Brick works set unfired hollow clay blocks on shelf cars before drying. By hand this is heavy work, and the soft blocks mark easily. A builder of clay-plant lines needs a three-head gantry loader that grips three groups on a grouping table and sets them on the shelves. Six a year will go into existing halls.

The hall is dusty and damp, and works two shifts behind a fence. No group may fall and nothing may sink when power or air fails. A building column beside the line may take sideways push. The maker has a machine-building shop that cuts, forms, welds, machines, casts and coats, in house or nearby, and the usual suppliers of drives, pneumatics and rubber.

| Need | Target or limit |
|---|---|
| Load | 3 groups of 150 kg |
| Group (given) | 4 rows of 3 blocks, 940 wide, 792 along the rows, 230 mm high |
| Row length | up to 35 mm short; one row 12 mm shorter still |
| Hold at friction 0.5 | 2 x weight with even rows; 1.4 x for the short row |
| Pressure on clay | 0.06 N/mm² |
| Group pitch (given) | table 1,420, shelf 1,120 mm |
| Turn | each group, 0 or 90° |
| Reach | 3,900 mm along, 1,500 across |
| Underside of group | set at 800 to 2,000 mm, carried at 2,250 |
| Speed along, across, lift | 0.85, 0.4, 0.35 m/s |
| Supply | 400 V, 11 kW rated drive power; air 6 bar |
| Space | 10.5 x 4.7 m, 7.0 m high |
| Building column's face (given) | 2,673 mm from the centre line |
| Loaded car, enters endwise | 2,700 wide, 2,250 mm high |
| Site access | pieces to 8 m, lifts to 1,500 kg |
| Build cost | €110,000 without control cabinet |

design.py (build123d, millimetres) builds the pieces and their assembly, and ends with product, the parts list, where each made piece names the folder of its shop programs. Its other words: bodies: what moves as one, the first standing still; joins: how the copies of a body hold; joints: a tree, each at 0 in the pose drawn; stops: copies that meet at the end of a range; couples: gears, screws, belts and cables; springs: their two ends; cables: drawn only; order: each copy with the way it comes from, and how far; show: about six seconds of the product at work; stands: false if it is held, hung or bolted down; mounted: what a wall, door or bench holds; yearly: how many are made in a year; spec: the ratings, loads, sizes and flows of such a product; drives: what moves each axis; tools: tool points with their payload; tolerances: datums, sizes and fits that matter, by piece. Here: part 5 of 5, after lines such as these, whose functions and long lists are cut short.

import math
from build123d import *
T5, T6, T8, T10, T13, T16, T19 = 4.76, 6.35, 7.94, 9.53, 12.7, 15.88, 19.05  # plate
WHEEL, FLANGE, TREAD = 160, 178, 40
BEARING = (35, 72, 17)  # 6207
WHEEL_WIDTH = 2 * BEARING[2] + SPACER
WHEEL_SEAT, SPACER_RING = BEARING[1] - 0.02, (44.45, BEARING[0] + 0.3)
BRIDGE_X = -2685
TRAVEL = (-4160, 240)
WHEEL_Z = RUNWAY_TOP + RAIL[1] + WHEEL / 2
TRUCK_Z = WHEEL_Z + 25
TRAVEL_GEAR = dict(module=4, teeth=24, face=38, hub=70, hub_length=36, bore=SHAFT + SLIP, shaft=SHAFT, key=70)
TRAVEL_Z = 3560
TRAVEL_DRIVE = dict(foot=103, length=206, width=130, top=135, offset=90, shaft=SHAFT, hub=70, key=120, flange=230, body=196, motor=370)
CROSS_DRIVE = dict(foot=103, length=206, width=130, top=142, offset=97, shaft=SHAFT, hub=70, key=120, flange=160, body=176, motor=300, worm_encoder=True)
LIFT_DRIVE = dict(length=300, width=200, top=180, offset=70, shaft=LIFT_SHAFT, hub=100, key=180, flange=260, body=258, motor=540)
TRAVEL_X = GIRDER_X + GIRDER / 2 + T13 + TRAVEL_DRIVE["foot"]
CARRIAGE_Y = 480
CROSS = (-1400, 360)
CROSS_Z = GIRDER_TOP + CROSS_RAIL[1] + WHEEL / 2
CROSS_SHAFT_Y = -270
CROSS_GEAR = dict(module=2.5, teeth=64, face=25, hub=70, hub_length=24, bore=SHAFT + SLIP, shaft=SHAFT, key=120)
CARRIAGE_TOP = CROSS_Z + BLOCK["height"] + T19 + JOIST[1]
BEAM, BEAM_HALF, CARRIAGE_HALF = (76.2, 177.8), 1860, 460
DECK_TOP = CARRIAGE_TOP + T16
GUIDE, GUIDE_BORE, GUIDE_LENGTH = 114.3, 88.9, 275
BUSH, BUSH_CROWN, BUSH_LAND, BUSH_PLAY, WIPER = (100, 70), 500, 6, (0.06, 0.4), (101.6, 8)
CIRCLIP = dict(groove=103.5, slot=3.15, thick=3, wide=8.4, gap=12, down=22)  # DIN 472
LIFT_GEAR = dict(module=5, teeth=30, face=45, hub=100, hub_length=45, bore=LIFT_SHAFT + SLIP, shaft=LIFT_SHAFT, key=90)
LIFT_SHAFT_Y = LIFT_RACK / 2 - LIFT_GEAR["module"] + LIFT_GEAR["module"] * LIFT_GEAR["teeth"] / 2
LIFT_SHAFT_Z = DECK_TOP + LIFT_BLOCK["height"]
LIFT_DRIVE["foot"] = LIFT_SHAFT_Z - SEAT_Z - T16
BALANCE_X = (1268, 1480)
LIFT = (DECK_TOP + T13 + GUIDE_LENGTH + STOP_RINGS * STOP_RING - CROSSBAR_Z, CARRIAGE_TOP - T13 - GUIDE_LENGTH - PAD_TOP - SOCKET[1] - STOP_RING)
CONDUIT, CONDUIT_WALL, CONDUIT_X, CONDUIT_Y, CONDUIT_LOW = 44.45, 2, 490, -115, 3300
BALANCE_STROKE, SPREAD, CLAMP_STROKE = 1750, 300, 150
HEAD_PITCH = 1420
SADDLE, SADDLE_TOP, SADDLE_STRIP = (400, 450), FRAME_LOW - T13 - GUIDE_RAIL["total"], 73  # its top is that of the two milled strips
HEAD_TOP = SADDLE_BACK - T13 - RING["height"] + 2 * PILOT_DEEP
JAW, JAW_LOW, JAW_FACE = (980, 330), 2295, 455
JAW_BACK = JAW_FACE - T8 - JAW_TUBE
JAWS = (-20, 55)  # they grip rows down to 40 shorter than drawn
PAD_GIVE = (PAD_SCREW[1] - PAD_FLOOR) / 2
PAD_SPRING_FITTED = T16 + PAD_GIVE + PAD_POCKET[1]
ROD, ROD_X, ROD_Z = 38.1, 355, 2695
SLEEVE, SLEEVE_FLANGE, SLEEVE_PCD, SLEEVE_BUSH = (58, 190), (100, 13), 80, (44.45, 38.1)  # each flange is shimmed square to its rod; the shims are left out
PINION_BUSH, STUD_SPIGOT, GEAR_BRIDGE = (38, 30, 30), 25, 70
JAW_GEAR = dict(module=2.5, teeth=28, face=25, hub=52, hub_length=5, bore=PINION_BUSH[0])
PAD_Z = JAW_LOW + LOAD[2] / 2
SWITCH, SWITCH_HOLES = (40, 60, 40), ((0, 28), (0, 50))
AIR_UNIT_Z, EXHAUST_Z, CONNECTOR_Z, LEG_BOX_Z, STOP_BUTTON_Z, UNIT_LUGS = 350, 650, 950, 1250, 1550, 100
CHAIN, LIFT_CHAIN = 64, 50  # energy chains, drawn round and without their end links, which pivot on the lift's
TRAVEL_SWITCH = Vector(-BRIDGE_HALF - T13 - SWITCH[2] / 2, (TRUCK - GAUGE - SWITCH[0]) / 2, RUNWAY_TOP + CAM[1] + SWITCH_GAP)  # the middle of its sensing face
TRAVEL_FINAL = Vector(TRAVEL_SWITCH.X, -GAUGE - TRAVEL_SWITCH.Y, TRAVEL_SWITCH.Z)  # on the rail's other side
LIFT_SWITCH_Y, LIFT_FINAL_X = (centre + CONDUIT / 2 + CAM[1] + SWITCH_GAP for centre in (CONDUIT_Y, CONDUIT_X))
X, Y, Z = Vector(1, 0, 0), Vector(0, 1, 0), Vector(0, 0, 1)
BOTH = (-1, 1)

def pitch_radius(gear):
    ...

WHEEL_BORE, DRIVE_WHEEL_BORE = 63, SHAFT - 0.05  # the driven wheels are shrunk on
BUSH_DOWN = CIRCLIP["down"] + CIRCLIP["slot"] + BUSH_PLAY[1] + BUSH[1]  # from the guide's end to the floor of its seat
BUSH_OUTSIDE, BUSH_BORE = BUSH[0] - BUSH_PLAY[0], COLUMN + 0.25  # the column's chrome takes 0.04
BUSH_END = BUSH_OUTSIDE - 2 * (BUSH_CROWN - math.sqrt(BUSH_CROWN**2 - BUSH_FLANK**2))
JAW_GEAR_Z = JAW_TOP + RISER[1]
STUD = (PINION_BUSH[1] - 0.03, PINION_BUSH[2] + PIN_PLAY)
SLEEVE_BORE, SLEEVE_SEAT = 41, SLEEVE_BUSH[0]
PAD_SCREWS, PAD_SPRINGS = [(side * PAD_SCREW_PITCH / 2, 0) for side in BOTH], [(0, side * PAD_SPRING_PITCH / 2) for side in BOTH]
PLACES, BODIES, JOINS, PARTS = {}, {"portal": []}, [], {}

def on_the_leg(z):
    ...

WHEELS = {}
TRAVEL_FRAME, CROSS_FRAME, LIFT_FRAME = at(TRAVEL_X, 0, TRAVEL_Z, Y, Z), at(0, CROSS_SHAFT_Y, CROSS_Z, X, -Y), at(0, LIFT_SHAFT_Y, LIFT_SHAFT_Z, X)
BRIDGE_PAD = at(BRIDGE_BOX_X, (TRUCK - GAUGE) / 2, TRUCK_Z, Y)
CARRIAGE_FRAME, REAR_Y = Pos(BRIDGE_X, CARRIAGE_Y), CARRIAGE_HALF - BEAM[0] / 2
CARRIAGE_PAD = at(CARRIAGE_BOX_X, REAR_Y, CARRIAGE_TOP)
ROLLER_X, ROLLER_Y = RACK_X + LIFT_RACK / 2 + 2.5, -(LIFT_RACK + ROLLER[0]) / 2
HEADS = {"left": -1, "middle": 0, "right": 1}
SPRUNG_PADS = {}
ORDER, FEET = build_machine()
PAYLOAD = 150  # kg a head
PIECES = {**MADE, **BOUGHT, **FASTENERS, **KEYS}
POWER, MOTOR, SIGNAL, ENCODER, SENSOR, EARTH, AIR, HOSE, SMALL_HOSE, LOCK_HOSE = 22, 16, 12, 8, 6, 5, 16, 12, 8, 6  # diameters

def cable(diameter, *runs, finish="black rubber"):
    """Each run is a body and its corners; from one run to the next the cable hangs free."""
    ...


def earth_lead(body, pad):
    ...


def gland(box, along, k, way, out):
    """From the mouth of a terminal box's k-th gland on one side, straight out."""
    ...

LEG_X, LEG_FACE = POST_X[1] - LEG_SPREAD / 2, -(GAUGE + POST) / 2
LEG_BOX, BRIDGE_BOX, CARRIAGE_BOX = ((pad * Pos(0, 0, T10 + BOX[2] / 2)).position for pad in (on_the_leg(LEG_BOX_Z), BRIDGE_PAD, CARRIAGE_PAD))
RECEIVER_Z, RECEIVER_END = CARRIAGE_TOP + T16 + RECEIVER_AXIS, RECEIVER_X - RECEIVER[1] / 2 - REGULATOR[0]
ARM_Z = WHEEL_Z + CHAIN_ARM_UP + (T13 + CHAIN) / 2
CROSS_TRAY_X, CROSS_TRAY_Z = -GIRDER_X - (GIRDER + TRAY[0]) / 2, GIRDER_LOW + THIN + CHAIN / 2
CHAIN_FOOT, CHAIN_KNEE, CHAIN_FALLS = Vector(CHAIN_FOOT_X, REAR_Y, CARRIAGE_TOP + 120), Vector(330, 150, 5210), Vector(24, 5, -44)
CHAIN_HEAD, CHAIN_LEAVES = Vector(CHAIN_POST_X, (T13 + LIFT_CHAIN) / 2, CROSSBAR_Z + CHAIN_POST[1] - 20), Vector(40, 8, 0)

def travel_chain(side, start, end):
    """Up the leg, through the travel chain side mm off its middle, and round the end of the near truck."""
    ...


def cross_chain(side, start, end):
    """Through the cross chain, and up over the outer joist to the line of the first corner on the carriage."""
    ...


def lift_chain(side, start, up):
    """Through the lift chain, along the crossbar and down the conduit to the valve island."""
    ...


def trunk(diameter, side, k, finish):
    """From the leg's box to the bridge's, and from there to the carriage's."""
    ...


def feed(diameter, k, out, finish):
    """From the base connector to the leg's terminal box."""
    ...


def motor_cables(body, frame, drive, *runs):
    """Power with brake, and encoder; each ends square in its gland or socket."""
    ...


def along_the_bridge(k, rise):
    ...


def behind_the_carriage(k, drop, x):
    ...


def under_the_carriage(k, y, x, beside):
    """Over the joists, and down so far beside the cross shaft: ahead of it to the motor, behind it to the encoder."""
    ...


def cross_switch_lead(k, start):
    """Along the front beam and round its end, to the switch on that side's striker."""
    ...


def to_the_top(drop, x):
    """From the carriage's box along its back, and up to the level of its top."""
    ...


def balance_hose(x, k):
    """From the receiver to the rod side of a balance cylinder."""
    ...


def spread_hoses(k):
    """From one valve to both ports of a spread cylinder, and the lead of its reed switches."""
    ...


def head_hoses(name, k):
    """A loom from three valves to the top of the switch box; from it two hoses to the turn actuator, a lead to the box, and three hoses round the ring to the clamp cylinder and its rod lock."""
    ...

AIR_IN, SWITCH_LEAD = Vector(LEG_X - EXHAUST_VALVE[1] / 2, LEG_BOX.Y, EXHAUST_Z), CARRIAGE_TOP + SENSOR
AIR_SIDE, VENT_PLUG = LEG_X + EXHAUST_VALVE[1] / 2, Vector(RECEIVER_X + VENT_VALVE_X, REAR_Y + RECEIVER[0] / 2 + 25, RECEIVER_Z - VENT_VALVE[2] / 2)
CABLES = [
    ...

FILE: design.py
    cable(LIFT_CHAIN, ("carriage", CHAIN_FOOT - 20 * Z, CHAIN_FOOT), ("carriage", CHAIN_KNEE + CHAIN_FALLS, CHAIN_KNEE), ("lift", CHAIN_HEAD + CHAIN_LEAVES, CHAIN_HEAD), finish="black plastic"),
    feed(POWER, 0, 85, "black rubber"),
    feed(SIGNAL, 1, 115, "grey plastic"),
    *trunk(POWER, 0, 0, "black rubber"),
    *trunk(SIGNAL, 19, 1, "grey plastic"),
    cable(ENCODER, ("portal", (LEG_X + 34, LEG_BOX.Y, STOP_BUTTON_Z), (LEG_X + 130, LEG_BOX.Y, STOP_BUTTON_Z), *gland(LEG_BOX, Z, 3, X, 45)[::-1]), finish="yellow plastic"),
    *motor_cables("bridge", TRAVEL_FRAME, TRAVEL_DRIVE, along_the_bridge(3, 0), along_the_bridge(2, 18)),
    *motor_cables("carriage", CROSS_FRAME, CROSS_DRIVE, under_the_carriage(2, 312, 250, -65), under_the_carriage(3, 326, 270, 131)),
    *motor_cables("carriage", LIFT_FRAME, LIFT_DRIVE, behind_the_carriage(3, 20, 200) + [(400, 450, LIFT_SHAFT_Z + 70)], behind_the_carriage(2, 40, 180)),
    cable(SENSOR, ("bridge", *gland(BRIDGE_BOX, X, 0, Z, 28), (-1950, BRIDGE_BOX.Y, TRUCK_Z + 113), (TRAVEL_SWITCH.X, BRIDGE_BOX.Y, TRAVEL_SWITCH.Z + 40), TRAVEL_SWITCH + (0, SWITCH[0] / 2, 40))),
    cable(SENSOR, ("bridge", *gland(BRIDGE_BOX, X, 1, Z, 40), (TRAVEL_FINAL.X, BRIDGE_BOX.Y, TRUCK_Z + 125), (TRAVEL_FINAL.X, BRIDGE_BOX.Y, TRAVEL_FINAL.Z + 95), TRAVEL_FINAL + 95 * Z, TRAVEL_FINAL + SWITCH[1] * Z),
          finish="yellow plastic"),
    cross_switch_lead(1, to_the_top(75, 180)),
    {**cross_switch_lead(-1, to_the_top(75, -190)), "finish": "yellow plastic"},
    cable(SENSOR, ("carriage", *to_the_top(85, 200), (200, 30, SWITCH_LEAD), (CONDUIT_X, 30, DECK_TOP + 20), (CONDUIT_X, LIFT_SWITCH_Y + SWITCH[1], DECK_TOP + 20))),
    cable(SENSOR, ("carriage", *to_the_top(95, 215), (215, -180, SWITCH_LEAD), (660, -180, DECK_TOP + 20), (660, CONDUIT_Y, DECK_TOP + 20), (LIFT_FINAL_X + SWITCH[1], CONDUIT_Y, DECK_TOP + 20)),
          finish="yellow plastic"),
    cable(SENSOR, ("carriage", *behind_the_carriage(1, 105, VENT_PLUG.X), VENT_PLUG - 100 * Z, VENT_PLUG)),
    cable(ENCODER, ("portal", (AIR_SIDE, LEG_BOX.Y, EXHAUST_Z + 50), (LEG_X + 230, LEG_BOX.Y, EXHAUST_Z + 50), *gland(LEG_BOX, Z, 2, X, 145)[::-1]), finish="yellow plastic"),
    cable(AIR, ("portal", *[(AIR_SIDE + out, LEG_BOX.Y, z) for out, z in ((0, AIR_UNIT_Z), (90, AIR_UNIT_Z), (90, EXHAUST_Z), (0, EXHAUST_Z))]), finish="blue plastic"),
    earth_lead("portal", on_the_leg(LEG_BOX_Z)),
    earth_lead("bridge", BRIDGE_PAD),
    earth_lead("carriage", CARRIAGE_PAD),
    cable(SIGNAL, *lift_chain(9, behind_the_carriage(1, 60, 330) + [(CHAIN_FOOT.X - 100, CARRIAGE_HALF + 30, CHAIN_FOOT.Z - 90)], 25), finish="grey plastic"),
    cable(AIR, *travel_chain(-21, [AIR_IN, AIR_IN - 170 * X], [(CROSS_TRAY_X - 21, BRIDGE_BOX.Y + 29, ARM_Z), (CROSS_TRAY_X - 21, -1560, CROSS_TRAY_Z + 100)]),
          *cross_chain(-21, [(CROSS_TRAY_X - 21, -1500, CROSS_TRAY_Z)], [(-700, 205, CARRIAGE_BOX.Z + 10), (-520, 348, CARRIAGE_TOP + 9), (400, 348, CARRIAGE_TOP + 9),
                      (RECEIVER_END - 90, REAR_Y - 40, RECEIVER_Z), (RECEIVER_END, REAR_Y - 40, RECEIVER_Z)]), finish="blue plastic"),
    cable(AIR, *lift_chain(-8, [(RECEIVER_END, REAR_Y + 40, RECEIVER_Z), (RECEIVER_END - 70, REAR_Y + 40, RECEIVER_Z), (CHAIN_FOOT.X + 35, REAR_Y + 140, CHAIN_FOOT.Z - 90)], -25), finish="blue plastic"),
    *[balance_hose(side * x, k) for side in BOTH for k, x in enumerate(BALANCE_X)],
    *[hose for k in BOTH for hose in spread_hoses(k)],
    *[hose for name, k in HEADS.items() for hose in head_hoses(name, k)],
]


def slide(name, on, moves, point, axis, travel, **more):
    return {"name": name, "type": "slide", "on": on, "moves": moves, "at": list(point), "axis": list(axis), "range": list(travel), **more}


def hinge(name, on, point, axis, **more):
    return {"name": name, "type": "hinge", "on": on, "moves": name, "at": list(point), "axis": list(axis), **more}


def on_carriage(x, y, z):
    return (BRIDGE_X + x, CARRIAGE_Y + y, z)


def per_degree(radius):
    return math.radians(radius)


JOINTS = [
    slide("travel", "portal", "bridge", (BRIDGE_X, 0, WHEEL_Z), X, TRAVEL),
    slide("cross", "bridge", "carriage", on_carriage(0, 0, CROSS_Z), Y, CROSS),
    slide("lift", "carriage", "lift", on_carriage(0, 0, DECK_TOP), Z, LIFT),
    hinge("travel shaft", "bridge", (BRIDGE_X + TRAVEL_X, 0, TRAVEL_Z), Y),
    hinge("cross shaft", "carriage", on_carriage(0, CROSS_SHAFT_Y, CROSS_Z), X),
    hinge("lift shaft", "carriage", on_carriage(0, LIFT_SHAFT_Y, LIFT_SHAFT_Z), X),
    *[hinge(name, on, point, Y if on == "bridge" else X) for name, (on, point, _) in WHEELS.items()],
    *[hinge(name + " roller", "carriage", on_carriage(k * (ROLLER_X - 13), ROLLER_Y, LIFT_SHAFT_Z), X) for k, name in zip(BOTH, ("left", "right"))],
]
RAILS = {"near left wheel": "Runway rail-2", "near right wheel": "Runway rail-2", "far left wheel": "Runway rail-4", "far right wheel": "Runway rail-4",
         "left carriage wheel": "Cross rail-1", "right carriage wheel": "Cross rail-2"}
COUPLES = [
    # each shaft drives at both its ends; one end is named
    {"follows": "travel shaft", "drive": "travel", "ratio": 1 / per_degree(pitch_radius(TRAVEL_GEAR)), "between": ["Travel pinion-1", "Travel rack-1"]},
    {"follows": "cross shaft", "drive": "cross", "ratio": -1 / per_degree(pitch_radius(CROSS_GEAR)), "between": ["Cross pinion-2", "Cross rack-2"]},
    {"follows": "lift shaft", "drive": "lift", "ratio": -1 / per_degree(pitch_radius(LIFT_GEAR)), "between": ["Lift pinion-1", "Lift rack-1"]},
    *[{"follows": name, "drive": "travel" if on == "bridge" else "cross", "friction": True, "between": [wheel, RAILS[name]]} for name, (on, _, wheel) in WHEELS.items()],
    *[{"follows": name + " roller", "drive": "lift", "friction": True, "between": [f"Roller-{k}", f"Lift rack-{k}"]} for k, name in ((1, "left"), (2, "right"))],
]
STOPS = [
    {"joint": "travel", "at": TRAVEL[0], "between": ["Hood-1", "Travel absorber-1"]},
    {"joint": "travel", "at": TRAVEL[1], "between": ["Hood-2", "Travel absorber-2"]},
    {"joint": "cross", "at": CROSS[0], "between": ["Striker-1", "Buffer-1"]},
    {"joint": "cross", "at": CROSS[1], "between": ["Hood-5", "Buffer-2"]},
    {"joint": "lift", "at": LIFT[0], "between": ["Crossbar-1", PARTS[-1, "lower stop"]]},
    {"joint": "lift", "at": LIFT[1], "between": [PARTS[-1, "upper stop"], "Guide tube-2"]},
]
DRIVES = [
    # 14.7 N m x 7.5 x 0.88 on a 96 pinion; 7.4 N m x 25 x 0.8 on a 160 pinion; 49.4 N m x 31 x 0.95 on a 150 pinion
    # The lift's motor, and its brake twice over, hold the loaded lift with no air. The balance cylinders, on their closed receiver, take
    # 10 kN off it at the top and 17 kN at the bottom; they aren't listed as a drive
    {"joint": "travel", "by": ["Travel gearmotor-1", "Travel output-1"], "rated": 2000, "peak": 4000, "speed": 950, "brake": True},
    {"joint": "cross", "by": ["Cross gearmotor-1", "Cross output-1"], "rated": 1850, "peak": 2500, "speed": 475, "brake": True},
    {"joint": "lift", "by": ["Lift gearmotor-1", "Lift output-1"], "rated": 19400, "peak": 34000, "speed": 365, "brake": True},
]
TOOLS = []
for name, k in HEADS.items():
    x, head = k * HEAD_PITCH, name + " head"
    if k:
        JOINTS.append(slide(name + " spread", "lift", name + " saddle", on_carriage(x, 0, SADDLE_TOP), -k * X, (0, SPREAD)))
        STOPS += [{"joint": name + " spread", "at": end, "between": PARTS[name, "spread"][::-1]} for end in (0, SPREAD)]
        DRIVES.append({"joint": name + " spread", "by": PARTS[name, "spread"], "rated": 990, "peak": 1178, "speed": 200})
    JOINTS += [
        # the controller turns the heads only while they are spread and their jaws are shut, or their corners would meet; the range can't say so
        {**hinge(name + " turn", name + " saddle" if k else "lift", on_carriage(x, 0, HEAD_TOP), Z, range=[0, 90]), "moves": head},
        slide(name + " jaws", head, name + " front jaw", on_carriage(x, -JAW_BACK, ROD_Z), -Y, JAWS),
        slide(name + " rear jaw", head, name + " rear jaw", on_carriage(x, JAW_BACK, ROD_Z), Y, JAWS),
        hinge(name + " pinion", head, on_carriage(x, 0, JAW_GEAR_Z), -Z),
        slide(name + " load", head, name + " load", on_carriage(x, 0, JAW_LOW), -Z, (0, 300), loose=True, holds_by=[PARTS[name + " front jaw", "pads"][1], PARTS[name, "load"]]),
    ]
    COUPLES += [
        {"follows": name + " pinion", "drive": name + " jaws", "ratio": 1 / per_degree(pitch_radius(JAW_GEAR)), "between": [PARTS[name, "pinion"], PARTS[name + " front jaw", "rack"]]},
        {"follows": name + " rear jaw", "drive": name + " pinion", "ratio": per_degree(pitch_radius(JAW_GEAR)), "between": [PARTS[name + " rear jaw", "rack"], PARTS[name, "pinion"]]},
    ]
    STOPS += [{"joint": name + " jaws", "at": end, "between": [PARTS[name + " front jaw", "sleeve"], PARTS[name + " front jaw", stop]]} for end, stop in zip(JAWS, ("collar", "washer"))]
    STOPS += [{"joint": name + " turn", "at": end, "between": [PARTS[name, "lug"], PARTS[name, end]]} for end in (0, 90)]
    DRIVES += [
        {"joint": name + " turn", "by": PARTS[name, "turn"], "rated": 150, "peak": 160, "speed": 45},
        # rated is the cylinder's pull; the bushes' friction leaves 3.3 kN of it at the four pads, which hold 2.2 times the load at a friction of 0.5
        {"joint": name + " jaws", "by": PARTS[name, "clamp"], "rated": 4400, "peak": 4418, "speed": 100},
    ]
    TOOLS.append({"on": PARTS[name + " front jaw", "plate"], "at": list(on_carriage(x, 0, PAD_Z)), "payload_kg": PAYLOAD})
SPRINGS = []
for name, (jaw, seat, springs, carrier, ends) in SPRUNG_PADS.items():
    # each pad also rocks two degrees in the play of its screws, to lie flat on its block; the joint only slides
    JOINTS.append(slide(name, jaw, name, (seat * Pos(0, 0, T16 + PAD_GIVE)).position, -Plane(seat).z_dir, (-PAD_GIVE, PAD_GIVE)))
    STOPS += [{"joint": name, "at": k * PAD_GIVE, "between": [carrier, end]} for k, end in zip(BOTH, ends)]
    SPRINGS += [{"copy": spring, "from": [jaw, list((seat * Pos(*spot)).position)], "to": [name, list((seat * Pos(*spot, PAD_SPRING_FITTED)).position)]} for spring, spot in zip(springs, PAD_SPRINGS)]


def every(joint, value):
    return {f"{name} {joint}": value for name, k in HEADS.items() if k or joint != "spread"}


OPEN = {**every("jaws", JAWS[1]), **dict.fromkeys(SPRUNG_PADS, -PAD_GIVE)}
product = {
    "name": "Three-head gantry shelf loading gripper system for clay blocks",
    "yearly": 6,
    "pieces": PIECES,
    "bodies": BODIES,
    "joins": JOINS,
    "joints": JOINTS,
    "stops": STOPS,
    "couples": COUPLES,
    "springs": SPRINGS,
    "drives": DRIVES,
    "tools": TOOLS,
    # Supply, from the control cabinet that stands apart, to the base connector and terminal box on the near middle leg:
    #   400 V three-phase, 32 A: main switch, and a breaker for each of three inverters with brake outputs (travel 2.2 kW 4.9 A, cross 1.1 kW 2.6 A,
    #     lift 7.5 kW 15 A, each twice that at peak); by the black trunk (4 x 4, 8 x 1.5, 6 x 1 mm2) to the bridge and carriage boxes, and on by a
    #     black cable to each motor and its brake. Its earth core reaches each motor, and a short lead from each box the portal, bridge and carriage.
    #     Each inverter has a braking resistor on the cabinet, with a thermal switch: 1.5 kW (7 kW for 5 s) for the lift, and 200 W for each other.
    #   24 V DC, 10 A, fused: safety relay, PLC and fieldbus, by the grey trunk; green cables to the three encoders, thin ones to the three limit switches,
    #     and the grey lead through the lift chain to the valve island, which switches the eleven valves and reads the reed switches, the switch boxes
    #     and each clamp's pressure. The lift doesn't rise until the clamps and the exhaust valve's pressure switch report 5.5 bar.
    #   Safety circuit, on the yellow cables: the stop button's two NC contacts, the three final switches and the doors of the line's fence, inside which
    #     the machine works, go to the safety relay. It opens the drives' contactors, drops the brakes, takes the 24 V off the island's solenoids
    #     and drops the exhaust valve, which shuts the air off and vents the supply hose. The spread and turn valves spring to their closed middle, and
    #     halt those axes where they are; the clamp valves vent, so that the pilot check valves halt the jaws and keep their grip.
    #     The lock valves vent too, and the rod locks keep that grip when the trapped air has leaked away. With a group in the jaws a lock opens
    #     only when its clamp reports 5.5 bar; with none, it opens before the clamp valve switches.
    #   Air, 6 bar: service unit, exhaust valve, blue hose through both chains to the receiver's regulator, and on through the lift chain to the valve island;
    #     black hoses from the island to the spread cylinders, and in a loom to each turn actuator and clamp cylinder. Each of their ports has a
    #     meter-out throttle, which sets the drive's speed.
    #   Balance air: the regulator tops the receiver up to 3.5 bar with the lift at the top. Four blue hoses join it to the cylinders' rod sides,
    #     whose 50 l take it to 5.7 bar at the bottom; no air is used up. A thin lead holds its vent valve shut while the main switch is on.
    "cables": CABLES,
    "order": ORDER,
    "show": [
        {"move": {"lift": -1100}, "seconds": 0.9},
        {"move": OPEN, "seconds": 0.3},
        {"move": dict.fromkeys(OPEN, 0), "seconds": 0.3},
        {"move": {"lift": 0}, "seconds": 0.9},
        {"move": {"travel": -3900, "cross": -900, **every("turn", 90)}, "seconds": 2},
        {"move": {"lift": -1600, **every("spread", SPREAD)}, "seconds": 1.3},
        {"move": OPEN, "seconds": 0.4},
    ],
    "stands": False,
    "mounted": FEET,  # four floor anchors each, which aren't drawn; the tie plate is bolted to the building too
    "tolerances": {
        "Guide tube": {"general": "ISO 2768-mK", "datums": [[0, GUIDE / 2 - 5, 0]],
                       "features": [{"at": [0, BUSH[0] / 2, GUIDE_LENGTH - BUSH_DOWN + BUSH[1] / 2], "size": "H7"},
                                    {"at": [0, BUSH[0] / 2 - 3, GUIDE_LENGTH - BUSH_DOWN], "place": 0.1},
                                    {"at": [0, BUSH[0] / 2 + 1, GUIDE_LENGTH - CIRCLIP["down"]], "place": 0.1}]},
        "Column bush": {"general": "ISO 2768-fH", "datums": [[0, BUSH_END / 2 - 3, 0]],
                        "features": [{"at": [0, d / 2, BUSH[1] / 2], "size": size} for d, size in ((BUSH_BORE, "H7"), (BUSH_OUTSIDE, "h7"))]},
        "Jaw pinion": {"general": "ISO 2768-mK", "datums": [[0, PINION_BUSH[0] / 2 + 5, 0]], "features": [{"at": [0, PINION_BUSH[0] / 2, PINION_BUSH[2] / 2], "size": "H7"}]},
        "Pinion stud": {"general": "ISO 2768-mK", "datums": [[0, STUD[0] / 2 - 4, 0]], "features": [{"at": [0, STUD[0] / 2, STUD[1] / 2], "size": "js7"}]},
        **{name: {"general": "ISO 2768-mK", "datums": [[0, WHEEL / 3, 0]], "features": [{"at": [0, DRIVE_WHEEL_BORE / 2, WHEEL_WIDTH / 2], "size": "JS7"}]}
           for name in ("Drive wheel", "Float drive wheel")},
        "Jaw sleeve": {"general": "ISO 2768-mK", "datums": [[0, SLEEVE[0] / 2 + 5, SLEEVE_FLANGE[1]]],
                       "features": [{"at": [0, SLEEVE_SEAT / 2, z], "size": "H7"} for z in (SLEEVE_BUSH[1] / 2, SLEEVE[1] - SLEEVE_BUSH[1] / 2)]},
        **{name: {"general": "ISO 2768-mK", "datums": [[0, WHEEL / 3, 0]], "features": [{"at": [0, WHEEL_SEAT / 2, z], "size": "JS7"} for z in (BEARING[2] / 2, WHEEL_WIDTH - BEARING[2] / 2)]}
           for name in ("Wheel", "Float wheel")},
    },
    "spec": {"grams": 5700000 + 3000 * PAYLOAD, "volts": 400, "watts": 11000},
}
